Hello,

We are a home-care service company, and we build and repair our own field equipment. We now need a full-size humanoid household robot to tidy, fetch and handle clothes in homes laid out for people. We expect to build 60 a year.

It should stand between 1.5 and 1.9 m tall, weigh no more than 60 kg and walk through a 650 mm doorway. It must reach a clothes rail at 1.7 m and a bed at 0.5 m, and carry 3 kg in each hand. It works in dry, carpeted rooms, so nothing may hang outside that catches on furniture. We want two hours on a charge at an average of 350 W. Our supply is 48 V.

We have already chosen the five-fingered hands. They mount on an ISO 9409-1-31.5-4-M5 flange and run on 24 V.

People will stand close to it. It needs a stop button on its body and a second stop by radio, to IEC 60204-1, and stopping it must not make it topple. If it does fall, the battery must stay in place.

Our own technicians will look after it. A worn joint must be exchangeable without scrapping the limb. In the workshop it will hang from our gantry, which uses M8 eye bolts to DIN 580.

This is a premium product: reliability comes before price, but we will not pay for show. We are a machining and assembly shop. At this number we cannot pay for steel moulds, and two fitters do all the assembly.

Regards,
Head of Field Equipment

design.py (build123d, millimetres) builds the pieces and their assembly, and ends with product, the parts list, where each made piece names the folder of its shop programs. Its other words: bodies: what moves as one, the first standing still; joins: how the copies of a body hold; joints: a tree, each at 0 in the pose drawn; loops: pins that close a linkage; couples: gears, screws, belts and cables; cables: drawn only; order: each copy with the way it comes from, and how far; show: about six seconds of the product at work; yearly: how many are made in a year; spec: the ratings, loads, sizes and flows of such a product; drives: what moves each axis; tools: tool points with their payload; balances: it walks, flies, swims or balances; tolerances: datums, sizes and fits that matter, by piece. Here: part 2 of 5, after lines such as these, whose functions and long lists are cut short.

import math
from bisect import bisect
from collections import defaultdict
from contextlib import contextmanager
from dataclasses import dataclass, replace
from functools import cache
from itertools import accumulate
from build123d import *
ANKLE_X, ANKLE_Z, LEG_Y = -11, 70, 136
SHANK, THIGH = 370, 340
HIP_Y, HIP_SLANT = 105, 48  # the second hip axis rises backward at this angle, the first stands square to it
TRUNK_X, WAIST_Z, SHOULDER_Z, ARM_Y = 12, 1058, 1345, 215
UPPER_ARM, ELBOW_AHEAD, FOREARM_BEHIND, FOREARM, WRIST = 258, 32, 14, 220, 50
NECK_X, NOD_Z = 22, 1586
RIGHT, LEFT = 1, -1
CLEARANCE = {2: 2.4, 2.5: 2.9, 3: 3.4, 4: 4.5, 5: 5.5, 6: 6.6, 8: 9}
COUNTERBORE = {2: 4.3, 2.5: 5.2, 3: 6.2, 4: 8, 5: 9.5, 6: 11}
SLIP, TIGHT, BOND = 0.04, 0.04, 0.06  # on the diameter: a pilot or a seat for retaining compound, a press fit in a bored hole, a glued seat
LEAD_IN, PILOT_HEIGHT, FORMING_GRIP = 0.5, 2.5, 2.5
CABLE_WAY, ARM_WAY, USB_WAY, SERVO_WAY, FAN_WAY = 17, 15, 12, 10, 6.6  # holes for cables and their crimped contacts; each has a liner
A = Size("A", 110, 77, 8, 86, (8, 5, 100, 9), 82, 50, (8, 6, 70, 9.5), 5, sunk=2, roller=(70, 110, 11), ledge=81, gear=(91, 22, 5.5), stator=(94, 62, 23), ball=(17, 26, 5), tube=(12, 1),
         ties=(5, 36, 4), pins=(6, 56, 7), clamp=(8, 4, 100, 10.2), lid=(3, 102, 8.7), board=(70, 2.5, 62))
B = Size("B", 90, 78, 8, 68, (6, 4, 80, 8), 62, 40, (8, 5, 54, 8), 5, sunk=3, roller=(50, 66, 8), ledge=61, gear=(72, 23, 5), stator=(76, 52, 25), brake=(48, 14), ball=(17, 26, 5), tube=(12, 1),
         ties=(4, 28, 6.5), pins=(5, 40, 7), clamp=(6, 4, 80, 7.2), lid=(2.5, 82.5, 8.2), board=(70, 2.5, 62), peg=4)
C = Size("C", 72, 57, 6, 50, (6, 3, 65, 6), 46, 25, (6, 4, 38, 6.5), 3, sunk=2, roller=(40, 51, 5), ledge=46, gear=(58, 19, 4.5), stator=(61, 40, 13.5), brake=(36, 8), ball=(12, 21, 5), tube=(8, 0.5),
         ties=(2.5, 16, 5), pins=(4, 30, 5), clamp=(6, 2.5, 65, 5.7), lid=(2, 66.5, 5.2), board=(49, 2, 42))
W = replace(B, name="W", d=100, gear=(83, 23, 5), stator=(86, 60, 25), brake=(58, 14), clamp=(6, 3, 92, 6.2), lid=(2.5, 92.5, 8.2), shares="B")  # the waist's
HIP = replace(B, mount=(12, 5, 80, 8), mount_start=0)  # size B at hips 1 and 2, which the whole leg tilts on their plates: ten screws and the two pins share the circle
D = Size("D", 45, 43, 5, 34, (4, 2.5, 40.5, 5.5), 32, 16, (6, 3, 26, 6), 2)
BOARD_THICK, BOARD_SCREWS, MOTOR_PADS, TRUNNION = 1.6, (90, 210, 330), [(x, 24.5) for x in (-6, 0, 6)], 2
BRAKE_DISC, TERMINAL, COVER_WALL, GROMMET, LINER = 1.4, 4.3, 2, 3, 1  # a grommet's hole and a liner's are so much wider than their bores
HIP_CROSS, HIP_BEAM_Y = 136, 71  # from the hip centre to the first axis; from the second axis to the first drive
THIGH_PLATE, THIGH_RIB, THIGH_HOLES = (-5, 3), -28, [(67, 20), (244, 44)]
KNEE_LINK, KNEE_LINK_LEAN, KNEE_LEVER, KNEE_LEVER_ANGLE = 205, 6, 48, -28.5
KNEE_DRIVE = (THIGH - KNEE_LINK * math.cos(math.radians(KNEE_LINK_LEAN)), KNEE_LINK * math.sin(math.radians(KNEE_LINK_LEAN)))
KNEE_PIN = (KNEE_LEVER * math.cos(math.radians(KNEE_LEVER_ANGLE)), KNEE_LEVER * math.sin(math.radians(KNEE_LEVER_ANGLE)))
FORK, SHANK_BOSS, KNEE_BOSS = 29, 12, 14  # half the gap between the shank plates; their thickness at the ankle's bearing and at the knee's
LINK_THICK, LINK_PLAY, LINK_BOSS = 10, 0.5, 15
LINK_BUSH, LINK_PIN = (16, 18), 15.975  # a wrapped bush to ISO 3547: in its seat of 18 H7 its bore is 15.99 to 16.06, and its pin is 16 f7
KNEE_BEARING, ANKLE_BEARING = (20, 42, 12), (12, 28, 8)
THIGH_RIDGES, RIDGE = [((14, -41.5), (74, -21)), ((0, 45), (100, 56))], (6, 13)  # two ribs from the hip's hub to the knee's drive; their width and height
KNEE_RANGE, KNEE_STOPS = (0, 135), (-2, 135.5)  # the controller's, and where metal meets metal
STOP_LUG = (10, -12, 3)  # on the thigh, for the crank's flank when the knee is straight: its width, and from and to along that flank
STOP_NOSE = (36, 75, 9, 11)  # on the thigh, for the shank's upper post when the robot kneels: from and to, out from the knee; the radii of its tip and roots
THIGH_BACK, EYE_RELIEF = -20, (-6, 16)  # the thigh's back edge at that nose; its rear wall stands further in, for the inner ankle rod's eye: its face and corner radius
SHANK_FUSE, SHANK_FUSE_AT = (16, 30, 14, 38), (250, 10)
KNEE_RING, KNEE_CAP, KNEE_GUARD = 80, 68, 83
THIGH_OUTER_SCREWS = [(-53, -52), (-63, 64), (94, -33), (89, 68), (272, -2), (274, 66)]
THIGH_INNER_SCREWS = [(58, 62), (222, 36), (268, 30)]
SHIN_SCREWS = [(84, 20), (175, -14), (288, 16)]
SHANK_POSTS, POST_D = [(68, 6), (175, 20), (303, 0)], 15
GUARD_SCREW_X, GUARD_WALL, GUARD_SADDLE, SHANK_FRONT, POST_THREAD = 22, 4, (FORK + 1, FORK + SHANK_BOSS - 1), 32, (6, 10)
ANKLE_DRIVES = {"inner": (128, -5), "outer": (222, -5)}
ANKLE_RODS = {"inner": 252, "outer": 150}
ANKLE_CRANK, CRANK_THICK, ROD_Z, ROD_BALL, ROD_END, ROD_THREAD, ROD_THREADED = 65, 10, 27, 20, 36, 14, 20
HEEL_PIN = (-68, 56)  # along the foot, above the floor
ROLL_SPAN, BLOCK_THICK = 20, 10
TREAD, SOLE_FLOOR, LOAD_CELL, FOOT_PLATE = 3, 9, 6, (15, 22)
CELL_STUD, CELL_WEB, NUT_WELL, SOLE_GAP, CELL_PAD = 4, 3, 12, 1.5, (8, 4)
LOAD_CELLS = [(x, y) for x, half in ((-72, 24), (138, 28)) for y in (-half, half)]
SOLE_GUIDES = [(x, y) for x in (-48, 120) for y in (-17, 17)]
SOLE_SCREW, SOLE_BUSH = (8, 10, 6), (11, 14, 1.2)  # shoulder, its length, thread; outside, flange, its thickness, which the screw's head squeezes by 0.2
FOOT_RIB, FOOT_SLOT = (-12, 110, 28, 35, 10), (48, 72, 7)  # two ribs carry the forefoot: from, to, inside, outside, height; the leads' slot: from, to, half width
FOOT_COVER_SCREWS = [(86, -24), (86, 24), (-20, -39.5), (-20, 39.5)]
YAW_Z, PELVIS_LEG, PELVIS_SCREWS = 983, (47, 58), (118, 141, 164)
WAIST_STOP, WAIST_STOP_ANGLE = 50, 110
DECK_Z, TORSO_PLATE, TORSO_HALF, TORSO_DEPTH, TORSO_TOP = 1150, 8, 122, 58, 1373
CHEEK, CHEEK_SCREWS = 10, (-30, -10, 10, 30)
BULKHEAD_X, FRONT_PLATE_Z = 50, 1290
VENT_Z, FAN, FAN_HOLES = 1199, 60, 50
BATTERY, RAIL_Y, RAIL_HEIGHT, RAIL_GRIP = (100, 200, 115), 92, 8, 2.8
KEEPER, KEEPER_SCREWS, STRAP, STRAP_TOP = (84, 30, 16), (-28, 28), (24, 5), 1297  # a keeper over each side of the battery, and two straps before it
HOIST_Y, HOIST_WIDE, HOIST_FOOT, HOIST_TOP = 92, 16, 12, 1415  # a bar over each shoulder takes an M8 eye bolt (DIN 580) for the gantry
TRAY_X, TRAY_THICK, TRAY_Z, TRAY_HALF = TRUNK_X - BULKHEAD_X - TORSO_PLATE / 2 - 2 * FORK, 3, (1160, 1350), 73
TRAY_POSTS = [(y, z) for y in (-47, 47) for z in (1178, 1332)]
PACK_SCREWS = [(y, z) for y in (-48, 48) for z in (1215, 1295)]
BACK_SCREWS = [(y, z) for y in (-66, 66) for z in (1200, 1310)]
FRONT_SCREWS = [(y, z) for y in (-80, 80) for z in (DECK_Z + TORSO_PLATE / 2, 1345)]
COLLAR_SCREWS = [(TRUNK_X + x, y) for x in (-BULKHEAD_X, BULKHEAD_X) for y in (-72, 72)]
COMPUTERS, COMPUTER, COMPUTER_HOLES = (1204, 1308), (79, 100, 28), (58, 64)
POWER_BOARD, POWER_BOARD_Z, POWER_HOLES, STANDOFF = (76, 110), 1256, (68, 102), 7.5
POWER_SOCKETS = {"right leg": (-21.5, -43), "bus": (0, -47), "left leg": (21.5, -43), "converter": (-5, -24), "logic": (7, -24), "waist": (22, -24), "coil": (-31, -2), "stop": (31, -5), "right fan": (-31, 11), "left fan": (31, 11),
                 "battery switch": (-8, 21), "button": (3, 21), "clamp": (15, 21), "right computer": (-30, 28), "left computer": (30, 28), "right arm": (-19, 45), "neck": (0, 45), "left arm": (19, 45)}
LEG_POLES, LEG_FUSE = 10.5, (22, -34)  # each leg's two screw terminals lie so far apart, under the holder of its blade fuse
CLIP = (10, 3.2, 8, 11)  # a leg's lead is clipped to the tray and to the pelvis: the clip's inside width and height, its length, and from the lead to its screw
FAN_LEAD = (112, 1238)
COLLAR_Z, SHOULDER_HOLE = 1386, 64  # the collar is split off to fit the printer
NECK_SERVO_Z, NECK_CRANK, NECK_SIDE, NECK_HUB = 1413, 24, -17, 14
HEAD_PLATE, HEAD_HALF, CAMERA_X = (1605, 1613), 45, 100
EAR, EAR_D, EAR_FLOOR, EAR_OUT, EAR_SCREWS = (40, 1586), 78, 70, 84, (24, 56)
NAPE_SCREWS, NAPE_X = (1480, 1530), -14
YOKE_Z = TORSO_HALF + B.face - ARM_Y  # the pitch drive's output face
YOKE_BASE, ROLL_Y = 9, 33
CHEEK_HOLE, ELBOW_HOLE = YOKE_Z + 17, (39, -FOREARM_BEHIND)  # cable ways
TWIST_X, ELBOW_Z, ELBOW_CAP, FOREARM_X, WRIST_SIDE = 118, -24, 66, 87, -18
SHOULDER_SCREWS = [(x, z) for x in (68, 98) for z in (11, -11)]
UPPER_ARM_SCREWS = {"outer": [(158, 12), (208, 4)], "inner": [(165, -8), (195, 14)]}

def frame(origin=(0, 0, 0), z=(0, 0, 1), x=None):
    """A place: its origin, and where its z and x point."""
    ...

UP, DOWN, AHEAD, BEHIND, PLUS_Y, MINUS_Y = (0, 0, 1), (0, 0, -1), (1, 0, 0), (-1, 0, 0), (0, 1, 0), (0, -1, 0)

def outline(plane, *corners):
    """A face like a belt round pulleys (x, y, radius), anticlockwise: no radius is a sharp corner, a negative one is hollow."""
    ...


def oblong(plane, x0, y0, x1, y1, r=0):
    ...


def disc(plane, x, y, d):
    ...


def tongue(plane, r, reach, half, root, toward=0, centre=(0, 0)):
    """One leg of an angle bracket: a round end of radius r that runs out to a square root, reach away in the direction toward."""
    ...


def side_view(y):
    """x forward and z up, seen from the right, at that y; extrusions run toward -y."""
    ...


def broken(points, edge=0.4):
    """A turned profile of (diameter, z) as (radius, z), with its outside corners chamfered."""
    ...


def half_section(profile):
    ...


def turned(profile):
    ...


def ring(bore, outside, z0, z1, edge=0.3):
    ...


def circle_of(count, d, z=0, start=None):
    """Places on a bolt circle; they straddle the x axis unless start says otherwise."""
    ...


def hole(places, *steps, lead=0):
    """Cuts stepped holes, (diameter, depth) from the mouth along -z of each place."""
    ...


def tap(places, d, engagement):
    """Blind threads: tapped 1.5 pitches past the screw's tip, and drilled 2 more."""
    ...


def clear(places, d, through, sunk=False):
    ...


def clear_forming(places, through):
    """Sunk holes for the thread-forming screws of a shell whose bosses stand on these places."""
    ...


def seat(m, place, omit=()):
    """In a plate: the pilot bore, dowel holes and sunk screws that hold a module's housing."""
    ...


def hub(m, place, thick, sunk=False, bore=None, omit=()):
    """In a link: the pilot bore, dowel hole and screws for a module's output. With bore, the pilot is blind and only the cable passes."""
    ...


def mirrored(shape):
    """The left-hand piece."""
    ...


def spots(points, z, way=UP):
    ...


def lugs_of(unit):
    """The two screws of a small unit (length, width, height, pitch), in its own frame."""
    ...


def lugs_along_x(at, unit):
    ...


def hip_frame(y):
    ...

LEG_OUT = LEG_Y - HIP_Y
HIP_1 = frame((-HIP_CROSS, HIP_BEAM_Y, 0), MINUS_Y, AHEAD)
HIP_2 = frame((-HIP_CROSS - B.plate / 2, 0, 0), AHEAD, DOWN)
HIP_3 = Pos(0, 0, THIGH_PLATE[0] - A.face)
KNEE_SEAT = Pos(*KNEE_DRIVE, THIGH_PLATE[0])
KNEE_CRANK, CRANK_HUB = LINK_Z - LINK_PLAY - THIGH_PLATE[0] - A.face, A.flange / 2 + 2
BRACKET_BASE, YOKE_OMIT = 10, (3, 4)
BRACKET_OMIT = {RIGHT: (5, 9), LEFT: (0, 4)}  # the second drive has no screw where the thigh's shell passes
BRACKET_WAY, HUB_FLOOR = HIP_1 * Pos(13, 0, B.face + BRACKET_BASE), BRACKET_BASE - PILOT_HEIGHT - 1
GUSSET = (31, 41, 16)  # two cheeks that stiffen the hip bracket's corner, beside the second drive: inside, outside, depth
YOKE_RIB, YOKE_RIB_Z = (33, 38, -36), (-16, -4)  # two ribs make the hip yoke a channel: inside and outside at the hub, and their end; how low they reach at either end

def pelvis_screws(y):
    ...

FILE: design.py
def make_hip_bracket():
    r, face, back, (inside, outside, depth) = B.flange / 2 + 1, HIP_BEAM_Y - B.face, HIP_2.position.X, GUSSET
    behind, front, boss, corner = Plane.YZ.offset(back), back + B.plate, (-HIP_CROSS, 0, r), 10.5
    with BuildPart() as bracket:
        extrude(oblong(behind, 22, -outside, face, outside), -depth)
        extrude(oblong(side_view(face - BRACKET_BASE), back - B.d, -inside, back, inside, corner), face, mode=Mode.SUBTRACT)
        extrude(disc(behind, 0, 0, B.d + 1), -depth, mode=Mode.SUBTRACT)
        extrude(outline(behind, (0, 0, B.d / 2 + 2), (36, -outside - 12, -12), (face, -outside), (face, outside), (36, outside + 12, -12)), B.plate)
        extrude(outline(side_view(face), boss, (back - depth, -outside), (front, -outside), (front + corner, 0.5 - outside, -corner), boss,
                        (front + corner, outside - 0.5, -corner), (front, outside), (back - depth, outside)), BRACKET_BASE)
        seat(HIP, HIP_2, BRACKET_OMIT[RIGHT])
        for angle in (120, 240):  # two reliefs, where the thigh's shell passes with the leg swung back
            notch = Plane(Plane.YZ.offset(HIP_2.position.X + B.plate).location * Rot(0, 0, angle))
            extrude(outline(notch, (43, 0, 7.5), (60, 0, 7.5)), -B.mount[1] - 0.2, mode=Mode.SUBTRACT)
        hub(B, HIP_1, BRACKET_BASE, bore=0)
        hole([BRACKET_WAY], (CABLE_WAY, BRACKET_BASE))
    return bracket.part


def make_hip_yoke():
    (inside, r, end), face, z = YOKE_RIB, HIP_2.position.X + B.face, LEG_OUT + HIP_3.position.Z
    root, deepest = face + BRACKET_BASE, Plane.XY.offset(YOKE_RIB_Z[0])
    with BuildPart() as yoke:
        extrude(tongue(deepest, A.d / 2 + 2, -face, r, BRACKET_BASE, 180), z + A.plate - YOKE_RIB_Z[0])
        extrude(outline(deepest, (root + 5.5, 5.5 - inside, 5.5), (0, 0, A.d / 2 + 2 - r + inside), (root + 5.5, inside - 5.5, 5.5)), z - YOKE_RIB_Z[0], mode=Mode.SUBTRACT)
        extrude(disc(deepest, 0, 0, A.d + 2), z - YOKE_RIB_Z[0], mode=Mode.SUBTRACT)
        extrude(oblong(deepest, end, -A.d, A.d, A.d), z - YOKE_RIB_Z[0], mode=Mode.SUBTRACT)
        extrude(oblong(deepest, (root + end) / 2, -A.d, A.d, A.d), YOKE_RIB_Z[1] - YOKE_RIB_Z[0], mode=Mode.SUBTRACT)
        extrude(outline(Plane.YZ.offset(face), (18 - r, YOKE_RIB_Z[0], 18), (r - 18, YOKE_RIB_Z[0], 18), (r, z + A.plate), (-r, z + A.plate)), BRACKET_BASE)
        seat(A, Pos(0, 0, z))
        hub(B, HIP_2, BRACKET_BASE, bore=CABLE_WAY, omit=YOKE_OMIT)
    return yoke.part


def stop_nose():
    """Its three corners on the thigh's outline. Its face lies square to the way that the post moves."""
    (root, reach, tip, blend), (x, y) = STOP_NOSE, SHANK_POSTS[0]
    face = Pos(THIGH, 0) * Rot(0, 0, math.degrees(math.atan2(y, x)) - KNEE_STOPS[1]) * Pos(0, -POST_D / 2)
    end, foot = (face * Pos(reach, -tip)).position, (face * Pos(root, blend)).position
    return (end.X - tip - blend, THIGH_BACK - blend, -blend), (end.X, end.Y, tip), (foot.X, foot.Y, -blend)


def stop_lug(z):
    """Its outline, beside the flank of the knee's crank."""
    (width, *ends), slant = STOP_LUG, math.degrees(math.acos((CRANK_HUB - LINK_BOSS) / KNEE_LEVER))
    flank = Pos(*KNEE_DRIVE, z) * Rot(0, 0, KNEE_LEVER_ANGLE - KNEE_STOPS[0]) * Pos(KNEE_LEVER, 0) * Rot(0, 0, slant)
    return outline(Plane(flank), *((LINK_BOSS + width / 2, y, width / 2) for y in ends))


@cache
def make_thigh_frame():
    low, high = THIGH_PLATE
    rear_ear, front_ear, *middle, rear_pad, front_pad = THIGH_OUTER_SCREWS
    drive, nose = (*KNEE_DRIVE, A.d / 2 + 4), stop_nose()
    tip_x, _, tip = nose[1]
    with BuildPart() as thigh:
        extrude(outline(Plane.XY.offset(THIGH_RIB), (*rear_ear, 8), (25, -150, -105), drive, *nose, (THIGH, 0, 24), (*front_pad, 8), drive, (*front_ear, 8), (-112, 4, -65)), high - THIGH_RIB)
        extrude(oblong(Plane.XY.offset(THIGH_RIB), -100, -100, 198, 100), low - THIGH_RIB, mode=Mode.SUBTRACT)
        extrude(oblong(Plane.XY.offset(THIGH_RIB), 0, -100, tip_x - tip, *EYE_RELIEF), low - THIGH_RIB, mode=Mode.SUBTRACT)
        extrude(outline(Plane.XY.offset(THIGH_RIB), (209, 6, 6), (272, 6, 6), (306, 9, 6), (308, 35, 6), (273, 64, 6), (209, 67, 6)), low - THIGH_RIB, mode=Mode.SUBTRACT)
        for ends in THIGH_RIDGES:
            extrude(outline(Plane.XY.offset(high), *((*p, RIDGE[0] / 2) for p in ends)), RIDGE[1])
        extrude(stop_lug(high), RIDGE[1])
        extrude(disc(Plane.XY.offset(-FORK), THIGH, 0, KNEE_BEARING[0] + 5), THIGH_RIB + FORK)
        hub(A, HIP_3, high - low)
        seat(A, KNEE_SEAT)
        hole([Pos(THIGH, 0, high)], (KNEE_BEARING[0] - TIGHT, high + FORK), lead=LEAD_IN)
        hole(spots([rear_ear, front_ear, *middle, front_pad] + THIGH_INNER_SCREWS + lugs_along_x(SHANK_FUSE_AT, SHANK_FUSE), high), (3, high - low))
        tap(spots([rear_pad], high), 3, 6)
        hole(spots(THIGH_HOLES, high), (CABLE_WAY, high - low))
    return thigh.part


def knee_pin_profile():
    d, end = KNEE_BEARING[0], FORK + KNEE_BEARING[2] - 0.5
    return broken([(12, -end), (d, -end), (d, THIGH_PLATE[1]), (d + 5, THIGH_PLATE[1]), (d + 5, FORK), (d, FORK), (d, end), (12, end)])


def make_knee_pin():
    return turned(knee_pin_profile())


SLEEVE_HEAD, SLEEVE_ROOT = (20, 2), 0.5
SLEEVE = KNEE_CRANK + LINK_THICK + 2 * LINK_PLAY


def sleeve_seat(place, through):
    """For a link's pivot, which is pressed through from the far side; place is the face that the link lies beside."""
    grip, bore = KNEE_CRANK - SLEEVE_HEAD[1], round(LINK_PIN - TIGHT - 0.005, 2)
    hole([place], (bore, grip), (SLEEVE_HEAD[0] + 0.4, through))
    hole([place * Pos(0, 0, -grip) * Rot(180, 0, 0)], (bore, grip), lead=SLEEVE_ROOT + 0.1)


def make_knee_crank():
    with BuildPart() as crank:
        extrude(outline(Plane.XY.offset(A.face), (0, 0, CRANK_HUB), (KNEE_LEVER, 0, LINK_BOSS)), KNEE_CRANK)
        hub(A, Rot(0, 0, 180), KNEE_CRANK, sunk=True)
        sleeve_seat(Pos(KNEE_LEVER, 0, A.face + KNEE_CRANK), KNEE_CRANK)
    return crank.part


def make_knee_link():
    with BuildPart() as link:
        extrude(outline(Plane.XY, (0, 0, 14), (62, -56, -66), (KNEE_LINK, 0, 14), (62, -40, 68)), LINK_THICK)
        hole(spots([(0, 0), (KNEE_LINK, 0)], LINK_THICK), (LINK_BUSH[1], LINK_THICK), lead=LEAD_IN)
    return link.part


def link_sleeve_profile():
    head, height = SLEEVE_HEAD
    return broken([(0, 0), (head, 0), (head, height), (LINK_PIN + 2 * SLEEVE_ROOT, height), (LINK_PIN, height + SLEEVE_ROOT), (LINK_PIN, SLEEVE), (0, SLEEVE)])


def make_link_sleeve():
    """A pivot of the knee's link, hardened and ground. Its screw only keeps the link on."""
    with BuildPart() as sleeve:
        revolve(half_section(link_sleeve_profile()), Axis.Z)
        hole([Pos(0, 0, SLEEVE)], (8, SLEEVE))
    return sleeve.part


def make_link_washer():
    return turned(ring(8.4, 24, 0, 2, 0))


RING_SCREWS = (52, 90)  # circle, first angle


def guard_screws(y):
    return [frame((GUARD_SCREW_X, y, z * (FORK + SHANK_BOSS / 2)), PLUS_Y) for z in (1, -1)]


@cache
def shank_plate(which):
    """As the outer plate lies; the inner one is then mirrored. Each holds one ankle drive and backs the other."""
    own, other = ANKLE_DRIVES[which], ANKLE_DRIVES["inner" if which == "outer" else "outer"]
    plane, r, top = Plane.XY.offset(FORK), C.d / 2 + 1, FORK + KNEE_BOSS
    knee, lever, upper, lower = (0, 0, SHANK_FRONT), (*KNEE_PIN, LINK_BOSS), (*ANKLE_DRIVES["inner"], r), (*ANKLE_DRIVES["outer"], r)
    relief = ((upper[0] + lower[0]) / 2, -75, -40)  # for the inner rod's eye, in a deep squat
    with BuildPart() as plate:
        extrude(outline(plane, knee, lever, upper, relief, lower, (310, -93, -75), (SHANK, 0, 20), (312, 93, -75), lower, (SHANK_POSTS[1][0], SHANK_FRONT - 12, 12)), C.plate)
        extrude(outline(plane, knee, lever, (GUARD_SCREW_X + 4, SHANK_FRONT - 8, 8)), SHANK_BOSS)
        extrude(outline(plane, knee, lever), KNEE_BOSS)
        extrude(disc(plane, SHANK, 0, 40), SHANK_BOSS)
        for x, (_, outside, width) in ((0, KNEE_BEARING), (SHANK, ANKLE_BEARING)):
            hole([frame((x, 0, FORK), DOWN)], (outside, width), (outside - 6, KNEE_BOSS), lead=LEAD_IN)
        seat(C, Pos(*own, FORK))
        extrude(disc(plane, *other, 44), C.plate, mode=Mode.SUBTRACT)
        clear(spots(SHANK_POSTS, FORK + C.plate), 6, C.plate)
        hole(spots(SHIN_SCREWS, FORK + C.plate), (3, C.plate))
        tap(circle_of(3, RING_SCREWS[0], top, RING_SCREWS[1]), 3, 5)
        tap(guard_screws(SHANK_FRONT)[:1], 3, 6)
        if which == "outer":
            sleeve_seat(frame((*KNEE_PIN, FORK), DOWN), KNEE_BOSS)
    return plate.part


def make_outer_shank_plate():
    return shank_plate("outer")


@cache
def make_inner_shank_plate():
    return mirrored(shank_plate("inner"))


def post_profile():
    return broken([(0, -FORK), (POST_D, -FORK), (POST_D, FORK), (0, FORK)])


def make_post():
    with BuildPart() as post:
        revolve(half_section(post_profile()), Axis.Z)
        tap([Pos(0, 0, FORK), frame((0, 0, -FORK), DOWN)], *POST_THREAD)
    return post.part


def knee_ring_profile():
    return broken([(30, 0), (KNEE_RING, 0), (KNEE_RING, 6), (KNEE_RING - 4, 8), (KNEE_CAP, 8), (KNEE_CAP, 2.5), (30, 2.5)])


def make_knee_ring():
    with BuildPart() as rim:
        revolve(half_section(knee_ring_profile()), Axis.Z)
        clear(circle_of(3, RING_SCREWS[0], 2.5, 0), 3, 2.5)
    return rim.part


def make_knee_cap():
    with BuildPart() as cap:
        revolve(half_section(broken([(0, 6), (KNEE_CAP - 8, 6), (KNEE_CAP - 8, 2.5), (KNEE_CAP - 0.4, 2.5), (KNEE_CAP - 0.4, 8), (0, 8)])), Axis.Z)
    return cap.part


def make_ankle_crank():
    with BuildPart() as crank:
        extrude(outline(Plane.XY.offset(C.face), (0, 0, C.flange / 2 + 1.5), (ANKLE_CRANK, 0, 9)), CRANK_THICK)
        hub(C, Location(), CRANK_THICK, sunk=True)
        hole([Pos(ANKLE_CRANK, 0, C.face + CRANK_THICK)], (8, CRANK_THICK))
    return crank.part


def rod_length(which):
    return ANKLE_RODS[which] - 2 * (ROD_END - ROD_THREAD)


def ankle_rod_profile(which):
    return broken([(0, 0), (8, 0), (8, rod_length(which)), (0, rod_length(which))], 0.8)


def make_ankle_rod(which):
    return turned(ankle_rod_profile(which))


def make_rod_end():
    """Eye about z, shank along x."""
    with BuildPart() as eye:
        Cylinder(12, 8)
        extrude(disc(Plane.YZ.offset(14), 0, 0, 12.5), ROD_END - 14)
        extrude(disc(Plane.YZ.offset(9), 0, 0, 7.5), 6)
        Sphere(8.53, mode=Mode.SUBTRACT)
        hole([frame((ROD_END, 0, 0), AHEAD)], (8, 18))
    return eye.part


def make_rod_ball():
    with BuildPart() as ball:
        Sphere(8.5)
        Cylinder(5, ROD_BALL)
        Cylinder(4.02, ROD_BALL, mode=Mode.SUBTRACT)
    return ball.part


def ankle_cross_profile():
    d, end = ANKLE_BEARING[0], FORK + ANKLE_BEARING[2] - 0.5
    half = [(0, end), (d, end), (d, FORK), (16.5, FORK), (16.5, 18), (26, 12)]
    return broken(half + [(d, -z) for d, z in half[::-1]])


def make_ankle_cross():
    with BuildPart() as cross:
        revolve(half_section(ankle_cross_profile()), Axis.Z)
        hole([frame((0, 14, 0), PLUS_Y)], (16, 28))
    return cross.part


def roll_pin_profile():
    d, end = ANKLE_BEARING[0], ROLL_SPAN + ANKLE_BEARING[2] - 0.5
    half = [(0, end), (d, end), (d, ROLL_SPAN), (16 + TIGHT, ROLL_SPAN)]
    return broken(half + [(d, -z) for d, z in half[::-1]])


def make_roll_pin():
    return turned(roll_pin_profile())


# The foot's pieces: x forward, z up, from the floor under the ankle.
BLOCK_SCREWS = [(x, y) for x in (HEEL_PIN[0], -ROLL_SPAN - BLOCK_THICK / 2, ROLL_SPAN + BLOCK_THICK / 2) for y in (-10, 10)]
AMPLIFIER_SCREWS = [(104, -10), (104, 10)]


def foot_outline(z, more=0):
    return outline(Plane.XY.offset(z), (-74, -15, 20 + more), (-20, -36, 8 + more), (130, -24, 19 + more), (130, 24, 19 + more), (-20, 36, 8 + more), (-74, 15, 20 + more))


def make_foot_plate():
    (low, high), (start, end, inside, outside, rib), (first, last, half) = FOOT_PLATE, FOOT_RIB, FOOT_SLOT
    with BuildPart() as plate:
        extrude(foot_outline(low), high - low)
        for side in (-1, 1):
            extrude(outline(Plane.XY.offset(high), *((x, side * (inside + outside) / 2, (outside - inside) / 2) for x in (start, end))), rib)
        extrude(outline(Plane.XY.offset(low), (first + half, 0, half), (last - half, 0, half)), high - low, mode=Mode.SUBTRACT)
        clear(spots(BLOCK_SCREWS, high), 5, high - low)
        clear_forming(spots(FOOT_COVER_SCREWS, high), high - low)
        hole(spots(LOAD_CELLS, low, DOWN), (CELL_PAD[0] - 0.02, CELL_PAD[1]))
        hole(spots(SOLE_GUIDES, high), (SOLE_SCREW[2], high - low))
        hole(spots(AMPLIFIER_SCREWS, high), (3, high - low))
    return plate.part


def make_ankle_block():
    """z is the roll axis, x points down to the foot plate."""
    drop = ANKLE_Z - FOOT_PLATE[1]
    with BuildPart() as block:
        extrude(tongue(Plane.XY, 18, drop, 18, 0), BLOCK_THICK)
        hole([frame(z=DOWN)], (ANKLE_BEARING[1], ANKLE_BEARING[2]), (ANKLE_BEARING[1] - 6, BLOCK_THICK), lead=LEAD_IN)
        tap([frame((drop, y, BLOCK_THICK / 2), AHEAD) for _, y in BLOCK_SCREWS[:2]], 5, 9)
    return block.part


def make_heel_block():
    drop, half = HEEL_PIN[1] - FOOT_PLATE[1], ROD_Z - ROD_BALL / 2
    with BuildPart() as block:
        extrude(tongue(Plane.XY.offset(-half), 9, drop, 9, 0), 2 * half)
        hole([Pos(0, 0, half)], (8, 2 * half))
        tap([frame((drop, 0, y), AHEAD) for _, y in BLOCK_SCREWS[:2]], 5, 9)
    return block.part


def make_load_cell():
    """Its stud holds it on the sole plate; its crowned button passes no moment."""
    low, body = -CELL_WEB - 3.8, LOAD_CELL - 1.2
    return turned(broken([(0, low), (CELL_STUD, low), (CELL_STUD, 0), (18, 0), (18, body), (6, body), (6, LOAD_CELL - 0.2), (3, LOAD_CELL), (0, LOAD_CELL)], 0.3))


def make_sole_screw():
    shoulder, length, thread = SOLE_SCREW
    tip = FOOT_PLATE[0] - FOOT_PLATE[1]
    with BuildPart() as screw:
        revolve(half_section(broken([(0, tip), (thread, tip), (thread, 0), (shoulder, 0), (shoulder, length), (13, length), (13, length + 2.5), (0, length + 2.5)], 0)), Axis.Z)
        with BuildSketch(Plane.XY.offset(length + 2.5)):
            RegularPolygon(2, 6, major_radius=False)
        extrude(amount=-3, mode=Mode.SUBTRACT)
    return screw.part


def make_sole_bush():
    (outside, flange, thick), bore = SOLE_BUSH, SOLE_SCREW[0] + SLIP
    return turned(broken([(bore, -thick), (flange, -thick), (flange, 0), (outside, 0), (outside, CELL_WEB), (bore, CELL_WEB)], 0))


def make_sensor_box(length, width, height, pitch, lug=2):
    """A small potted unit with two lugs for M3 screws, pitch apart along y."""
    with BuildPart() as box:
        extrude(oblong(Plane.XY, -length / 2, -width / 2, length / 2, width / 2, 2), height)
        extrude(outline(Plane.XY, (0, -pitch / 2, 4), (0, pitch / 2, 4)), lug)
        clear(spots([(0, -pitch / 2), (0, pitch / 2)], lug), 3, lug)
    return box.part


def make_amplifier():
    return make_sensor_box(22, 12, 6, 20)


def make_inertial_unit():
    return make_sensor_box(22, 22, 10, 30)


def tread_outline(z=0, more=0):
    return outline(Plane.XY.offset(z), *((x, y, r + more) for x, y, r in ((-72, -6, 29), (120, -10, 36), (146, -12, 26), (146, 12, 26), (120, 10, 36), (-72, 6, 29))))


def make_sole_plate():
    """It carries heel and toe to the load cells."""
    with BuildPart() as plate:
        extrude(tread_outline(TREAD, -1.5), SOLE_FLOOR - TREAD)
        extrude(oblong(Plane.XY.offset(SOLE_FLOOR), -14, -18, 96, 18, 11), CELL_WEB - SOLE_FLOOR + TREAD, mode=Mode.SUBTRACT)
        hole(spots(LOAD_CELLS, TREAD, DOWN), (NUT_WELL, SOLE_FLOOR - TREAD - CELL_WEB), (CLEARANCE[CELL_STUD], SOLE_FLOOR - TREAD))
        hole(spots(SOLE_GUIDES, TREAD, DOWN), (SOLE_BUSH[1] + 1, SOLE_FLOOR - TREAD - CELL_WEB), (SOLE_BUSH[0], SOLE_FLOOR - TREAD))
    return plate.part

def make_tread():
    with BuildPart() as tread:
        extrude(tread_outline(), TREAD)
        hole(spots(LOAD_CELLS, TREAD), (NUT_WELL, TREAD))  # the cells' nuts and the sole's screws stay within reach
        hole(spots(SOLE_GUIDES, TREAD), (SOLE_BUSH[1] + 1, TREAD))
    return tread.part


# ---------------------------------------------------------------- trunk and head frames, in the robot's own frame
WAIST_YAW = Pos(TRUNK_X, 0, YAW_Z)
WAIST_PITCH = frame((TRUNK_X, -ROLL_Y, WAIST_Z), MINUS_Y, UP)
NECK_YAW = Pos(NECK_X, 0, TORSO_TOP)
NECK_PITCH = frame((NECK_X, NECK_SIDE, NECK_SERVO_Z), MINUS_Y, AHEAD)
PELVIS_FRONT, ABDOMEN_Z = 66, YAW_Z + 2
DECK_TOP = DECK_Z + TORSO_PLATE
SUPPORT_Y = B.length + TRUNNION - ROLL_Y  # where a cheek's bearing meets a trunnion cover
BACK_X, FRONT_X = TRUNK_X - BULKHEAD_X - TORSO_PLATE / 2, TRUNK_X + BULKHEAD_X + TORSO_PLATE / 2
CHEEK_SPOTS = [(TRUNK_X + x, y) for y in (-ROLL_Y - B.face - CHEEK / 2, SUPPORT_Y + CHEEK / 2) for x in CHEEK_SCREWS]
DECK_SCREWS, BULKHEAD_SCREWS = (-40, 0, 40), (1300, 1355)
BACK_PLATE_SCREWS = [(TRUNK_X - BULKHEAD_X, y) for y in (-78, 78)]
RAIL_SCREWS, BATTERY_SCREWS = (-32, 36), (-45, 45)
NECK_PLATE_SCREWS = [(TRUNK_X + x, y) for x in (-BULKHEAD_X, BULKHEAD_X) for y in (-19, 19)]
SPEAKER_AT, SPEAKER_PITCH = (0, 1330), 52
UNITS = {"Converter": ((0, 1196), (40, 62, 18, 72)), "Contactor": ((-82, 1258), (36, 36, 34, 46)), "Fuse holder": ((82, 1215), (18, 44, 20, 54)), "Brake resistor": ((82, 1281), (20, 44, 14, 54)),
         "Battery dock": ((0, 1238), (20, 88, 14, 104))}
SECOND_CONTACTOR = Pos(0, 0, -62)
DECK_UNITS = {"Safety relay": ((10, -90), (56, 84, 22, 94)), "Stop receiver": ((10, 84), (44, 64, 20, 74))}  # under the deck
DOCK_NOSE, DOCK_PIN, DOCK_PIN_Y, DOCK_PIN_OUT = (14, 60, 17), 6, 18, (10, 5)  # its two power contacts stand out before the nose and behind the flange
KEEPER_Z = DECK_TOP + RAIL_HEIGHT + BATTERY[2] + 0.4
KEEPER_SCREW_Z = KEEPER_Z + KEEPER[2] - 5
HOIST_SCREWS = [(TRUNK_X + x, side * HOIST_Y) for x in (-BULKHEAD_X, BULKHEAD_X) for side in (-1, 1)]


def on_beam(along):
    """A point of the hip beam's upper face, as x and z."""
    p = (hip_frame(0) * Pos(-along, HIP_BEAM_Y, 0)).position
    return p.X, p.Z


PELVIS_BACK = on_beam(175)[0]
STOP_SPOTS = [(TRUNK_X + side * WAIST_STOP * math.sin(math.radians(WAIST_STOP_ANGLE)), -WAIST_STOP * math.cos(math.radians(WAIST_STOP_ANGLE))) for side in (-1, 1)]


def facing(points, x, way):
    """Places at (y, z) on a face that looks ahead or behind."""
    return [frame((x, y, z), way) for y, z in points]


def pelvis_clips():
    return [frame((PELVIS_BACK + 9, side * 50, YAW_Z + B.plate), UP, AHEAD) for side in (-1, 1)]


def tray_clips():
    return [frame((TRAY_X, side * POWER_SOCKETS["left leg"][0], TRAY_Z[0] + 5), AHEAD, (0, -side, 0)) for side in (-1, 1)]


def clip_screws(clips, out=0):
    return [clip * Pos(CLIP[3], 0, out) for clip in clips]


def make_cable_clip():
    """The lead runs along y."""
    width, height, length, reach = CLIP
    with BuildPart() as clip:
        extrude(oblong(side_view(length / 2), -width / 2 - 1.5, 0, width / 2 + 1.5, height + 1.5), length)
        extrude(outline(Plane.XY, (width / 2, -length / 2), (reach, 0, length / 2), (width / 2, length / 2)), 2)
        extrude(oblong(side_view(length / 2), -width / 2, 0, width / 2, height), length, mode=Mode.SUBTRACT)
        clear([Pos(reach, 0, 2)], 3, 2)
    return clip.part


def abdomen_screws(way, out=0):
    return facing([(side * sum(PELVIS_LEG) / 2, ABDOMEN_Z) for side in (-1, 1)], PELVIS_FRONT + out if way == AHEAD else PELVIS_BACK - out, way)


def make_pelvis():
    top, (inner, outer), toe = YAW_Z + B.plate, PELVIS_LEG, on_beam(97)
    rise = (PELVIS_FRONT - toe[0]) / math.tan(math.radians(HIP_SLANT))
    with BuildPart() as pelvis:
        extrude(outline(side_view(outer), toe, (PELVIS_FRONT, toe[1] + rise), (PELVIS_FRONT, top), (PELVIS_BACK, top), on_beam(175)), 2 * outer)
        extrude(oblong(Plane.XY.offset(YAW_Z), -100, -inner, 100, inner), -100, mode=Mode.SUBTRACT)
        extrude(disc(Plane.XY.offset(YAW_Z), TRUNK_X, 0, W.d + 2), -100, mode=Mode.SUBTRACT)
        seat(W, WAIST_YAW)
        tap([hip_frame(0) * p for p in pelvis_screws(HIP_BEAM_Y)], 6, 12)
        tap(abdomen_screws(AHEAD) + abdomen_screws(BEHIND) + clip_screws(pelvis_clips()), 3, 6)
        hole(spots(STOP_SPOTS, top), (6 - 0.02, B.plate))
    return pelvis.part


def make_waist_bracket():
    r, face = B.flange / 2 + 3, YAW_Z + B.face
    with BuildPart() as bracket:
        extrude(tongue(side_view(-ROLL_Y), W.d / 2 + 2, WAIST_Z - face, r, B.plate, -90, (TRUNK_X, WAIST_Z)), B.plate)
        extrude(tongue(Plane.XY.offset(face), r, ROLL_Y + B.plate, r, B.plate, -90, (TRUNK_X, 0)), B.plate)
        seat(W, WAIST_PITCH)
        hub(B, WAIST_YAW, B.plate)
    return bracket.part


def support_seat(place):
    hole([place], (B.ball[1] + SLIP, B.ball[2]), (B.ball[1] - 4, CHEEK), lead=LEAD_IN)


def make_waist_cheek(drive):
    """x points up to the deck, z outward."""
    rise = DECK_Z - WAIST_Z
    with BuildPart() as cheek:
        extrude(tongue(Plane.XY, 34 if drive else 22, rise, 38, 8), CHEEK)
        if drive:
            hub(B, Pos(0, 0, -B.face), CHEEK, sunk=True)
        else:
            support_seat(frame(z=DOWN))
        extrude(outline(Plane.XY, (rise - 28, -14, 7), (rise - 28, 14, 7), (47, 0, 7)), CHEEK, mode=Mode.SUBTRACT)
        tap([frame((rise, y, CHEEK / 2), AHEAD) for y in CHEEK_SCREWS], 5, 9)
    return cheek.part


def rail_spots():
    return [(TRUNK_X + x, side * RAIL_Y) for side in (-1, 1) for x in RAIL_SCREWS]


def make_deck():
    mid = DECK_Z + TORSO_PLATE / 2
    with BuildPart() as deck:
        extrude(oblong(Plane.XY.offset(DECK_Z), TRUNK_X - TORSO_DEPTH, -TORSO_HALF, FRONT_X, TORSO_HALF), TORSO_PLATE)
        extrude(oblong(Plane.XY.offset(DECK_Z), TRUNK_X - 42, -34, TRUNK_X + 40, 38, 12), TORSO_PLATE, mode=Mode.SUBTRACT)
        clear(spots(CHEEK_SPOTS, DECK_TOP), 5, TORSO_PLATE)
        clear(spots(BACK_PLATE_SCREWS, DECK_TOP), 4, TORSO_PLATE)
        hole(spots(rail_spots() + [p for unit in DECK_UNITS.values() for p in lugs_along_x(*unit)], DECK_TOP), (3, TORSO_PLATE))
        tap([frame((TRUNK_X + x, side * TORSO_HALF, mid), (0, side, 0)) for side in (-1, 1) for x in DECK_SCREWS], 4, 8.5)
        tap(facing([(y, mid) for y in BATTERY_SCREWS], FRONT_X, AHEAD), 4, 8)
        tap(facing([p for p in FRONT_SCREWS if p[1] == mid], FRONT_X, AHEAD), 3, 6)
    return deck.part


def side_plate_screws():
    return [(DECK_Z + TORSO_PLATE / 2 - SHOULDER_Z, y) for y in DECK_SCREWS] + [(z - SHOULDER_Z, y) for z in BULKHEAD_SCREWS for y in (-BULKHEAD_X, BULKHEAD_X)]


def keeper_screws():
    return [(KEEPER_SCREW_Z - SHOULDER_Z, y) for y in KEEPER_SCREWS]


def fan_holes():
    return [(x * FAN_HOLES / 2, y * FAN_HOLES / 2) for x in (-1, 1) for y in (-1, 1)]


def make_side_plate():
    """Its frame is the shoulder drive's: x up, z outward."""
    vent = VENT_Z - SHOULDER_Z
    with BuildPart() as plate:
        extrude(tongue(Plane.XY, TORSO_DEPTH, SHOULDER_Z - DECK_Z + 2, TORSO_DEPTH, 0, 180), TORSO_PLATE)
        extrude(disc(Plane.XY, vent, 0, FAN - 3), TORSO_PLATE, mode=Mode.SUBTRACT)
        extrude(oblong(Plane.XY, vent + 42, -40, -60, 40, 12), TORSO_PLATE, mode=Mode.SUBTRACT)
        seat(B, Location())
        clear(spots(side_plate_screws() + keeper_screws(), TORSO_PLATE), 4, TORSO_PLATE, sunk=True)
        hole([Pos(vent, 0, 0) * p for p in spots(fan_holes(), TORSO_PLATE)], (4, TORSO_PLATE))
    return plate.part


def unit_places():
    """Name, place and screws of each unit on the back plate."""
    for name, ((y, z), unit) in UNITS.items():
        place = frame((BACK_X, y, z), BEHIND, PLUS_Y if y else UP)
        for shift in [Location()] + [SECOND_CONTACTOR] * (name == "Contactor"):
            yield name, shift * place, lugs_of(unit)


def bulkhead(x, bottom):
    """A cross plate of the torso, with a notch for the neck plate."""
    plane, mid = Plane.YZ.offset(x - TORSO_PLATE / 2), x
    extrude(oblong(plane, -TORSO_HALF, bottom, TORSO_HALF, COLLAR_Z), TORSO_PLATE)
    extrude(oblong(plane, -37, TORSO_TOP, 37, COLLAR_Z + 20, 7), TORSO_PLATE, mode=Mode.SUBTRACT)
    tap([frame((mid, side * TORSO_HALF, z), (0, side, 0)) for side in (-1, 1) for z in BULKHEAD_SCREWS], 4, 8.5)
    tap(spots([p for p in NECK_PLATE_SCREWS if p[0] == x], TORSO_TOP), 4, 7)
    tap(spots([p for p in COLLAR_SCREWS if p[0] == x], COLLAR_Z), 3, 6)
    tap(spots([p for p in HOIST_SCREWS if p[0] == x], COLLAR_Z), 5, 13)
    return plane


def fan_ways():
    return facing([(side * FAN_LEAD[0], FAN_LEAD[1]) for side in (-1, 1)], BACK_X, BEHIND)


def make_back_plate():
    with BuildPart() as plate:
        plane = bulkhead(TRUNK_X - BULKHEAD_X, DECK_TOP)
        for window in ((-46, 1226, 46, 1312), (-32, 1322, 32, 1354), (62, 1318, 102, 1362), (-102, 1300, -62, 1362)):
            extrude(oblong(plane, *window, 10), TORSO_PLATE, mode=Mode.SUBTRACT)
        clear(facing(TRAY_POSTS, BACK_X + TORSO_PLATE, AHEAD), 6, TORSO_PLATE, sunk=True)
        tap(spots(BACK_PLATE_SCREWS, DECK_TOP, DOWN), 4, 8)
        hole(fan_ways(), (FAN_WAY, TORSO_PLATE))
        for _, place, lugs in unit_places():
            hole([place * p for p in spots(lugs, 0)], (3, TORSO_PLATE))
    return plate.part


def make_front_plate():
    with BuildPart() as plate:
        plane = bulkhead(TRUNK_X + BULKHEAD_X, FRONT_PLATE_Z)
        for side in (-1, 1):
            extrude(oblong(plane, side * 54 - 16, 1304, side * 54 + 16, 1364, 10), TORSO_PLATE, mode=Mode.SUBTRACT)
        hole(facing([p for p in FRONT_SCREWS if p[1] > FRONT_PLATE_Z] + [(side * SPEAKER_PITCH / 2, SPEAKER_AT[1]) for side in (-1, 1)], FRONT_X, AHEAD), (3, TORSO_PLATE))
        hole(facing([(y, STRAP_TOP) for y in BATTERY_SCREWS], FRONT_X, AHEAD), (4, TORSO_PLATE))
    return plate.part


def make_neck_plate():
    with BuildPart() as plate:
        extrude(oblong(Plane.XY.offset(TORSO_TOP), BACK_X, -27, FRONT_X, 27, 4), D.plate)
        seat(D, NECK_YAW)
        clear(spots(NECK_PLATE_SCREWS, TORSO_TOP + D.plate), 4, D.plate)
    return plate.part


def make_battery_rail():
    """y points to the lip."""
    with BuildPart() as rail:
        extrude(oblong(Plane.XY, -42, -8, 46, 13), RAIL_HEIGHT + 4)
        extrude(oblong(Plane.XY.offset(RAIL_HEIGHT), -50, -10, 50, BATTERY[1] / 2 - RAIL_Y + 0.4), 4, mode=Mode.SUBTRACT)
        hole(spots([(x, 0) for x in RAIL_SCREWS], RAIL_HEIGHT), (COUNTERBORE[3], RAIL_HEIGHT - RAIL_GRIP), (CLEARANCE[3], RAIL_HEIGHT))
    return rail.part


def make_battery():
    (depth, width, height), (tall, wide, reach), z = BATTERY, DOCK_NOSE, UNITS["Battery dock"][0][1]
    with BuildPart() as pack:
        extrude(oblong(Plane.XY.offset(DECK_TOP + RAIL_HEIGHT), FRONT_X - depth + 1, -width / 2, FRONT_X, width / 2, 6), height)
        extrude(oblong(Plane.YZ.offset(BACK_X), -wide / 2 - 0.5, z - tall / 2 - 0.5, wide / 2 + 0.5, z + tall / 2 + 0.5, 2), reach + 1.5, mode=Mode.SUBTRACT)  # its socket
        hole(facing([(side * DOCK_PIN_Y, z) for side in (-1, 1)], BACK_X + reach, BEHIND), (DOCK_PIN, DOCK_PIN_OUT[0] + 2))
        extrude(oblong(Plane.YZ.offset(FRONT_X), -30, z - 10, 30, z + 10, 6), -12, mode=Mode.SUBTRACT)  # its grip
    return pack.part


def make_battery_dock():
    """Its nose reaches through the back plate, and the battery slides on to it."""
    tall, wide, reach = DOCK_NOSE
    with BuildPart() as dock:
        add(make_unit("Battery dock"))
        extrude(oblong(Plane.XY, -tall / 2, -wide / 2, tall / 2, wide / 2, 3), -reach)
        chamfer(dock.edges().group_by(Axis.Z)[0], 2)
        hole(spots([(0, side * DOCK_PIN_Y) for side in (-1, 1)], -reach, DOWN), (DOCK_PIN, reach + UNITS["Battery dock"][1][2]))
    return dock.part


def make_dock_contact():
    tip, tail = -DOCK_NOSE[2] - DOCK_PIN_OUT[0], UNITS["Battery dock"][1][2] + DOCK_PIN_OUT[1]
    return turned(broken([(0, tip), (DOCK_PIN, tip), (DOCK_PIN, tail), (0, tail)], LEAD_IN))


def make_battery_keeper():
    """y = 0 lies on a side plate, z = 0 over the battery."""
    length, reach, height = KEEPER
    with BuildPart() as keeper:
        extrude(oblong(Plane.XY, -length / 2, 0, length / 2, reach), height)
        extrude(oblong(Plane.XY.offset(5), -length, 13, length, 2 * reach), height, mode=Mode.SUBTRACT)
        tap([frame((x, 0, KEEPER_SCREW_Z - KEEPER_Z), MINUS_Y) for x in KEEPER_SCREWS], 4, 8.5)
    return keeper.part


STRAP_HOLES = (DECK_Z + TORSO_PLATE / 2, STRAP_TOP)


def make_battery_strap():
    wide, thick = STRAP
    with BuildPart() as strap:
        extrude(oblong(Plane.YZ, -wide / 2, STRAP_HOLES[0] - 7, wide / 2, STRAP_HOLES[1] + 7, 5), thick)
        clear(facing([(0, z) for z in STRAP_HOLES], thick, AHEAD), 4, thick)
    return strap.part


def make_hoist_bar():
    """It bridges a shoulder's drive from the back plate to the front plate."""
    end, top, drive = BULKHEAD_X + 6, HOIST_TOP - COLLAR_Z, (0, SHOULDER_Z - COLLAR_Z, -B.d / 2 - 2)
    half = [(27, 0), (end, 0), (end, HOIST_FOOT), (28, HOIST_FOOT + 12, -12), (9, top)]
    with BuildPart() as bar:
        extrude(outline(side_view(HOIST_WIDE / 2), drive, *half, *((-x, *rest) for x, *rest in half[::-1])), HOIST_WIDE)
        clear(spots([(-BULKHEAD_X, 0), (BULKHEAD_X, 0)], HOIST_FOOT), 5, HOIST_FOOT)
        tap([Pos(0, 0, top)], 8, 13)
    return bar.part


PACK_FAN, PACK_FAN_HOLES = (40, 10), [(-16, -16), (16, 16)]
PACK_FANS = [Pos(-133, y, 1116) for y in (-22, 22)]  # in the backpack's floor: they blow outside air up the computers' fins


def make_pack_fan():
    size, height = PACK_FAN
    with BuildPart() as fan:
        extrude(oblong(Plane.XY, -size / 2, -size / 2, size / 2, size / 2, 3), height)
        extrude(disc(Plane.XY, 0, 0, size - 3), height, mode=Mode.SUBTRACT)
        extrude(disc(Plane.XY, 0, 0, 18), height - 1)
        with BuildSketch():
            with PolarLocations(13.5, 7):
                Rectangle(11, 2)
        extrude(amount=3)
        hole(spots(PACK_FAN_HOLES, height), (PILOT, height))
    return fan.part


def make_fan():
    with BuildPart() as fan:
        extrude(oblong(Plane.XY, -FAN / 2, -FAN / 2, FAN / 2, FAN / 2, 4), 15)
        extrude(disc(Plane.XY, 0, 0, FAN - 3), 15, mode=Mode.SUBTRACT)
        extrude(disc(Plane.XY, 0, 0, 24), 14)
        with BuildSketch():
            with PolarLocations(20, 7):
                Rectangle(19, 2.5)
        extrude(amount=3)
        clear(spots(fan_holes(), 15), 4, 15)
    return fan.part


def computer_holes(z):
    return [(a * COMPUTER_HOLES[0] / 2, z + b * COMPUTER_HOLES[1] / 2) for a in (-1, 1) for b in (-1, 1)]


def power_holes(z=POWER_BOARD_Z):
    return [(a * POWER_HOLES[0] / 2, z + b * POWER_HOLES[1] / 2) for a in (-1, 1) for b in (-1, 1)]


TRAY_GROMMETS = [(-50, POWER_BOARD_Z, 14), (50, POWER_BOARD_Z, 14), (50, 1234, 8)]  # y, z, bore


def make_tray():
    plane = Plane.YZ.offset(TRAY_X - TRAY_THICK)
    with BuildPart() as tray:
        extrude(oblong(plane, -TRAY_HALF, TRAY_Z[0], TRAY_HALF, TRAY_Z[1], 16), TRAY_THICK)
        clear(facing(TRAY_POSTS, TRAY_X, AHEAD), 6, TRAY_THICK)
        clear(facing([p for z in COMPUTERS for p in computer_holes(z)], TRAY_X, AHEAD), 3, TRAY_THICK)
        hole(facing(PACK_SCREWS + BACK_SCREWS + power_holes(), TRAY_X, AHEAD) + clip_screws(tray_clips()), (3, TRAY_THICK))
        for y, z, bore in TRAY_GROMMETS:
            hole(facing([(y, z)], TRAY_X, AHEAD), (bore + GROMMET, TRAY_THICK))
    return tray.part


def make_computer():
    width, length, height = COMPUTER
    with BuildPart() as computer:
        extrude(oblong(Plane.XY, -width / 2, -length / 2, width / 2, length / 2, 4), height - 10)
        with BuildSketch(Plane.XY.offset(height - 10)):
            with GridLocations(8, 0, 8, 1):
                Rectangle(2, length - 14)
        extrude(amount=10)
        hole(spots(computer_holes(0), 0, DOWN), (3, 7))
    return computer.part


def make_power_board():
    with BuildPart() as board:
        extrude(oblong(Plane.XY, -POWER_BOARD[0] / 2, -POWER_BOARD[1] / 2, POWER_BOARD[0] / 2, POWER_BOARD[1] / 2), BOARD_THICK)
        terminals = [(x + way * LEG_POLES / 2, y) for x, y in (POWER_SOCKETS[f"{hand} leg"] for hand in ("right", "left")) for way in (-1, 1)]
        hole(spots(power_holes(0) + terminals, BOARD_THICK), (3.2, BOARD_THICK))
        hole(spots([(side * LEG_FUSE[0], LEG_FUSE[1]) for side in (-1, 1)], BOARD_THICK), (2.4, BOARD_THICK))
    return board.part


def make_board_spacer():
    return turned(ring(3.2, 6, 0, STANDOFF, 0))


def make_unit(name):
    return make_sensor_box(*UNITS[name][1])


def make_speaker():
    with BuildPart() as speaker:
        add(make_sensor_box(44, 42, 20, SPEAKER_PITCH))
        hole([Pos(0, 0, 20)], (36, 2), (14, 4))
    return speaker.part


def make_stop_button():
    return turned(broken([(0, -30), (13, -30), (13, -10), (16, -10), (16, 0), (21, 0), (21, 6), (12, 6), (12, 9), (29, 9), (29, 13), (22, 16), (0, 16)]))


def make_power_button():
    return turned(broken([(0, -20), (13, -20), (13, -10), (16, -10), (16, 0), (19, 0), (19, 2), (13, 2), (13, 3), (0, 3)]))


def make_charge_socket():
    return turned(broken([(0, -20), (13, -20), (13, -10), (16, -10), (16, 0), (19, 0), (19, 2), (16, 2), (16, 6), (13, 6), (13, -2), (0, -2)]))


NECK_OUT = NECK_SIDE - D.plate
NECK_ROD_Y = NECK_SIDE - D.face - D.plate
HEAD_LUG = NECK_OUT - NECK_ROD_Y - 0.5
CAMERA_SCREWS, MICROPHONE_X, HEAD_WAY = [(y, sum(HEAD_PLATE) / 2) for y in (-20, 20)], 74, Pos(36, 20, HEAD_PLATE[1])


def nape_screws(out=0):
    return facing([(NECK_OUT + NECK_HUB / 2, z) for z in NAPE_SCREWS], NAPE_X - out, BEHIND)


def ear_screws(side, out=0):
    return [frame((x, side * (HEAD_HALF + out), sum(HEAD_PLATE) / 2), (0, side, 0)) for x in EAR_SCREWS]


def make_neck_frame():
    r, face = D.flange / 2 + 3, TORSO_TOP + D.face
    with BuildPart() as neck:
        extrude(outline(side_view(NECK_OUT + NECK_HUB), (NECK_X - r, face), (NECK_X + r, face), (NECK_X + r + 8, face + 7, -8), (58, 1432, 12), (60, 1500, 10), (NECK_X, NOD_Z, 13),
                        (NAPE_X + 10, 1545, 10), (NAPE_X + 10, 1425, 10), (NECK_X - r - 8, face + 7, -8)), NECK_HUB)
        extrude(oblong(side_view(NECK_SIDE), -50, face, 100, NECK_SERVO_Z + 27), -NECK_HUB, mode=Mode.SUBTRACT)
        extrude(tongue(Plane.XY.offset(face), r, -NECK_OUT, r, D.plate, -90, (NECK_X, 0)), D.plate)
        extrude(outline(side_view(0), (30, 1474, 24), (49, 1456, 6), (50, 1508, 6), (6, 1520, 6), (6, 1488, 6)), 30, mode=Mode.SUBTRACT)
        seat(D, NECK_PITCH)
        hub(D, NECK_YAW, D.plate)
        hole([frame((NECK_X, NECK_OUT, NOD_Z), MINUS_Y)], (12 - 0.02, NECK_HUB))
        tap(nape_screws(), 3, 6)
    return neck.part


def make_neck_crank():
    with BuildPart() as crank:
        extrude(outline(Plane.XY.offset(D.face), (0, 0, D.flange / 2 + 1), (NECK_CRANK, 0, 5)), D.plate)
        hub(D, Location(), D.plate)
        hole([Pos(NECK_CRANK, 0, D.face + D.plate)], (4, D.plate))
    return crank.part


def make_neck_rod():
    length = NOD_Z - NECK_SERVO_Z
    with BuildPart() as rod:
        extrude(outline(Plane.XY, (0, 0, 5), (14, -11, -8), (length - 14, -11, -8), (length, 0, 5), (length - 14, 11, -8), (14, 11, -8)), 4)
        hole(spots([(0, 0), (length, 0)], 4), (5.03, 4))
    return rod.part


def make_shoulder_screw():
    with BuildPart() as screw:
        revolve(half_section([(0, -5), (2, -5), (2, 0), (2.49, 0), (2.49, 4.5), (4.5, 4.5), (4.5, 8), (0, 8)]), Axis.Z)
        with BuildSketch(Plane.XY.offset(8)):
            RegularPolygon(1.25, 6, major_radius=False)
        extrude(amount=-2, mode=Mode.SUBTRACT)
    return screw.part


def make_head_frame():
    low, high = HEAD_PLATE
    lever = NECK_X + NECK_CRANK
    with BuildPart() as head:
        extrude(outline(Plane.XY.offset(low), (14, 8 - HEAD_HALF, 8), (64, 8 - HEAD_HALF, 8), (CAMERA_X - 4, -26, 4), (CAMERA_X - 4, 26, 4), (64, HEAD_HALF - 8, 8), (14, HEAD_HALF - 8, 8)), high - low)
        for y in (NECK_OUT - 0.5, NECK_OUT + NECK_HUB + 0.5 + HEAD_LUG):
            extrude(outline(side_view(y), (NECK_X, NOD_Z, 11), (lever, NOD_Z, 7), (lever + 7, low), (NECK_X - 11, low)), HEAD_LUG)
        hole([frame((NECK_X, NECK_ROD_Y, NOD_Z), MINUS_Y)], (8 - 0.02, 2 * HEAD_LUG + NECK_HUB + 1))
        hole([frame((lever, NECK_ROD_Y, NOD_Z), MINUS_Y)], (4, HEAD_LUG))
        hole([HEAD_WAY], (USB_WAY, high - low))
        hole(spots([(MICROPHONE_X, y) for y in (-20, 20)], high), (3, high - low))
        tap(ear_screws(-1) + ear_screws(1) + facing(CAMERA_SCREWS, CAMERA_X, AHEAD), 3, 6)
    return head.part


def make_camera():
    with BuildPart() as camera:
        extrude(outline(Plane.XY, (-32.5, 0, 12.5), (32.5, 0, 12.5)), 25)
        hole(spots([(y, 0) for y, _ in CAMERA_SCREWS], 25), (6.2, 19), (3.4, 25))
        hole(spots([(-33, 0), (-8, 0), (8, 0), (33, 0)], 25), (9, 1))
    return camera.part


def make_microphones():
    return make_sensor_box(20, 32, 6, 40)


# ---------------------------------------------------------------- arms and hands
SHOULDER_PITCH = Pos(0, 0, YOKE_Z - B.face)
SHOULDER_ROLL = frame((0, ROLL_Y, 0), PLUS_Y, AHEAD)
ROLL_HUB = frame((0, ROLL_Y, 0), PLUS_Y, DOWN)
ARM_TWIST = frame((TWIST_X, 0, 0), AHEAD, UP)
ELBOW_SEAT = frame((UPPER_ARM, ELBOW_AHEAD, ELBOW_Z), DOWN)
ELBOW_HUB = frame((0, 0, ELBOW_Z), DOWN)
FOREARM_TWIST = frame((FOREARM_X, 0, 0), AHEAD, UP)
WRIST_YAW = frame((0, 0, WRIST_SIDE), DOWN)
WRIST_FLEX = frame((0, WRIST_SIDE, 0), MINUS_Y, AHEAD)
YOKE_ARM, YOKE_HALF = ROLL_Y + B.face, 30
CHEEK_SPACING, LINK_HALF, ARM_BASE = (-14, 0, 14), 24, 8
CHEEK_WAY, ELBOW_WAY = frame((0, -SUPPORT_Y, CHEEK_HOLE), PLUS_Y), Pos(*ELBOW_HOLE, ELBOW_Z - C.face)
FOREARM_RIB, FOREARM_RIB_END = (4, 8), 186
UPPER_RIB, UPPER_RIB_END = (4, 15), 232
LINK_JOG, LINK_JOG_X = C.d / 2 + 0.5 - ROLL_Y, (45, 49)  # the shoulder link steps out round the twist drive: its outer face first, then its inner
CRADLE, CRADLE_TIP = C.d + 1, 14  # its two gussets cradle that drive all the way to its seat: their bore, and how near they come to the arm's axis
HAND_SUPPLY, HAND_SUPPLY_AT = (22, 34, 12, 42), (149, 0)


def cheek_screws(y):
    return [frame((x, y, YOKE_Z + YOKE_BASE / 2), MINUS_Y) for x in CHEEK_SPACING]


def make_shoulder_yoke():
    front, back = YOKE_ARM + CHEEK, -SUPPORT_Y
    with BuildPart() as yoke:
        extrude(outline(Plane.XY.offset(YOKE_Z), (-YOKE_HALF, back), (YOKE_HALF, back), (14, -8, 38), (YOKE_HALF + 8, YOKE_ARM, -8), (YOKE_HALF, front), (-YOKE_HALF, front), (-YOKE_HALF - 8, YOKE_ARM, -8), (-14, -8, 38)), YOKE_BASE)
        extrude(tongue(side_view(front), B.flange / 2 + 2.5, -YOKE_Z, YOKE_HALF, YOKE_BASE, -90), CHEEK)
        hub(B, SHOULDER_PITCH, YOKE_BASE)
        hub(B, ROLL_HUB, CHEEK, sunk=True)
        tap(cheek_screws(back), 4, 8)
    return yoke.part


def make_shoulder_cheek():
    with BuildPart() as cheek:
        extrude(tongue(side_view(-SUPPORT_Y), 20, -YOKE_Z, 22, YOKE_BASE, -90), CHEEK)
        support_seat(frame((0, -SUPPORT_Y, 0), PLUS_Y))
        clear(cheek_screws(-SUPPORT_Y - CHEEK), 4, CHEEK)
        hole([CHEEK_WAY], (ARM_WAY, CHEEK))
    return cheek.part


def shoulder_screws(outer, out=0):
    return [frame((x, ROLL_Y + B.plate + LINK_JOG + out, z), PLUS_Y) for x, z in SHOULDER_SCREWS if (z > 0) == outer]


def make_shoulder_link():
    """Alike on both sides of its XY plane."""
    front, end, r, start = ROLL_Y + B.plate + LINK_JOG, TWIST_X + C.plate, C.d / 2 + 1, LINK_JOG_X[1]
    with BuildPart() as link:
        extrude(outline(side_view(front), (0, 0, B.d / 2 + 2), (end, -LINK_HALF), (end, LINK_HALF)), B.plate + LINK_JOG)
        extrude(oblong(side_view(front), -B.d, -B.d, LINK_JOG_X[0], B.d), LINK_JOG, mode=Mode.SUBTRACT)
        extrude(oblong(side_view(ROLL_Y), start, -r, end, r), ROLL_Y - CRADLE_TIP)
        extrude(disc(Plane.YZ.offset(start), 0, 0, CRADLE), TWIST_X - start, mode=Mode.SUBTRACT)
        extrude(tongue(Plane.YZ.offset(TWIST_X), r, ROLL_Y, r, 0), C.plate)
        seat(B, SHOULDER_ROLL)
        seat(C, ARM_TWIST)
        hole([frame((x, front, side * z), PLUS_Y) for x, z in SHOULDER_SCREWS if z > 0 for side in (-1, 1)], (3, B.plate + LINK_JOG))
    return link.part


def shell_holes(screws, z, thick):
    clear_forming(spots(screws["outer"], z), thick)
    hole(spots(screws["inner"], z), (3, thick))


@cache
def make_upper_arm_frame():
    face, r, (rib, high), inside = TWIST_X + C.face, C.flange / 2 + 1, UPPER_RIB, Plane.XY.offset(ELBOW_Z)
    root = face + ARM_BASE + 5.5
    with BuildPart() as arm:
        extrude(outline(Plane.XY.offset(ELBOW_Z - C.plate), (face, -r), (205, -r + 20, 20), (UPPER_ARM, ELBOW_AHEAD, C.d / 2 + 1), (190, r + 30, -30), (face, r)), C.plate + high)
        extrude(outline(inside, (root, rib - r + 5.5, 5.5), (205, -r + 20, 20 - rib), (UPPER_ARM, ELBOW_AHEAD, C.d / 2 + 1 - rib), (190, r + 30, -30 - rib), (root, r - rib - 5.5, 5.5)), high, mode=Mode.SUBTRACT)
        extrude(disc(inside, UPPER_ARM, ELBOW_AHEAD, C.d + 3), high, mode=Mode.SUBTRACT)
        extrude(outline(inside, (UPPER_RIB_END, -C.d), (2 * UPPER_ARM, -C.d), (2 * UPPER_ARM, 2 * C.d), (UPPER_RIB_END - 16, 2 * C.d), (UPPER_RIB_END - 16, 10), (UPPER_RIB_END, 10)), high, mode=Mode.SUBTRACT)
        extrude(tongue(Plane.YZ.offset(face), r, C.plate - ELBOW_Z, r, C.plate, -90), ARM_BASE)
        hub(C, ARM_TWIST, ARM_BASE)
        seat(C, ELBOW_SEAT)
        shell_holes(UPPER_ARM_SCREWS, ELBOW_Z, C.plate)
    return arm.part


@cache
def make_elbow_link():
    face, half, end = ELBOW_Z - C.face, 13, FOREARM_X + D.plate
    with BuildPart() as link:
        extrude(outline(Plane.XY.offset(face - ARM_BASE), (0, 0, FOREARM_BEHIND + half), (end, -FOREARM_BEHIND - half), (end, half - FOREARM_BEHIND), (60, half - FOREARM_BEHIND + 30, -30)), ARM_BASE)
        extrude(tongue(Plane.YZ.offset(FOREARM_X), D.d / 2 + 2, ARM_BASE - face, half, ARM_BASE, -90, (-FOREARM_BEHIND, 0)), D.plate)
        hub(C, ELBOW_HUB, ARM_BASE, sunk=True)
        seat(D, Pos(0, -FOREARM_BEHIND, 0) * FOREARM_TWIST)
        hole([ELBOW_WAY], (SERVO_WAY, ARM_BASE))
    return link.part
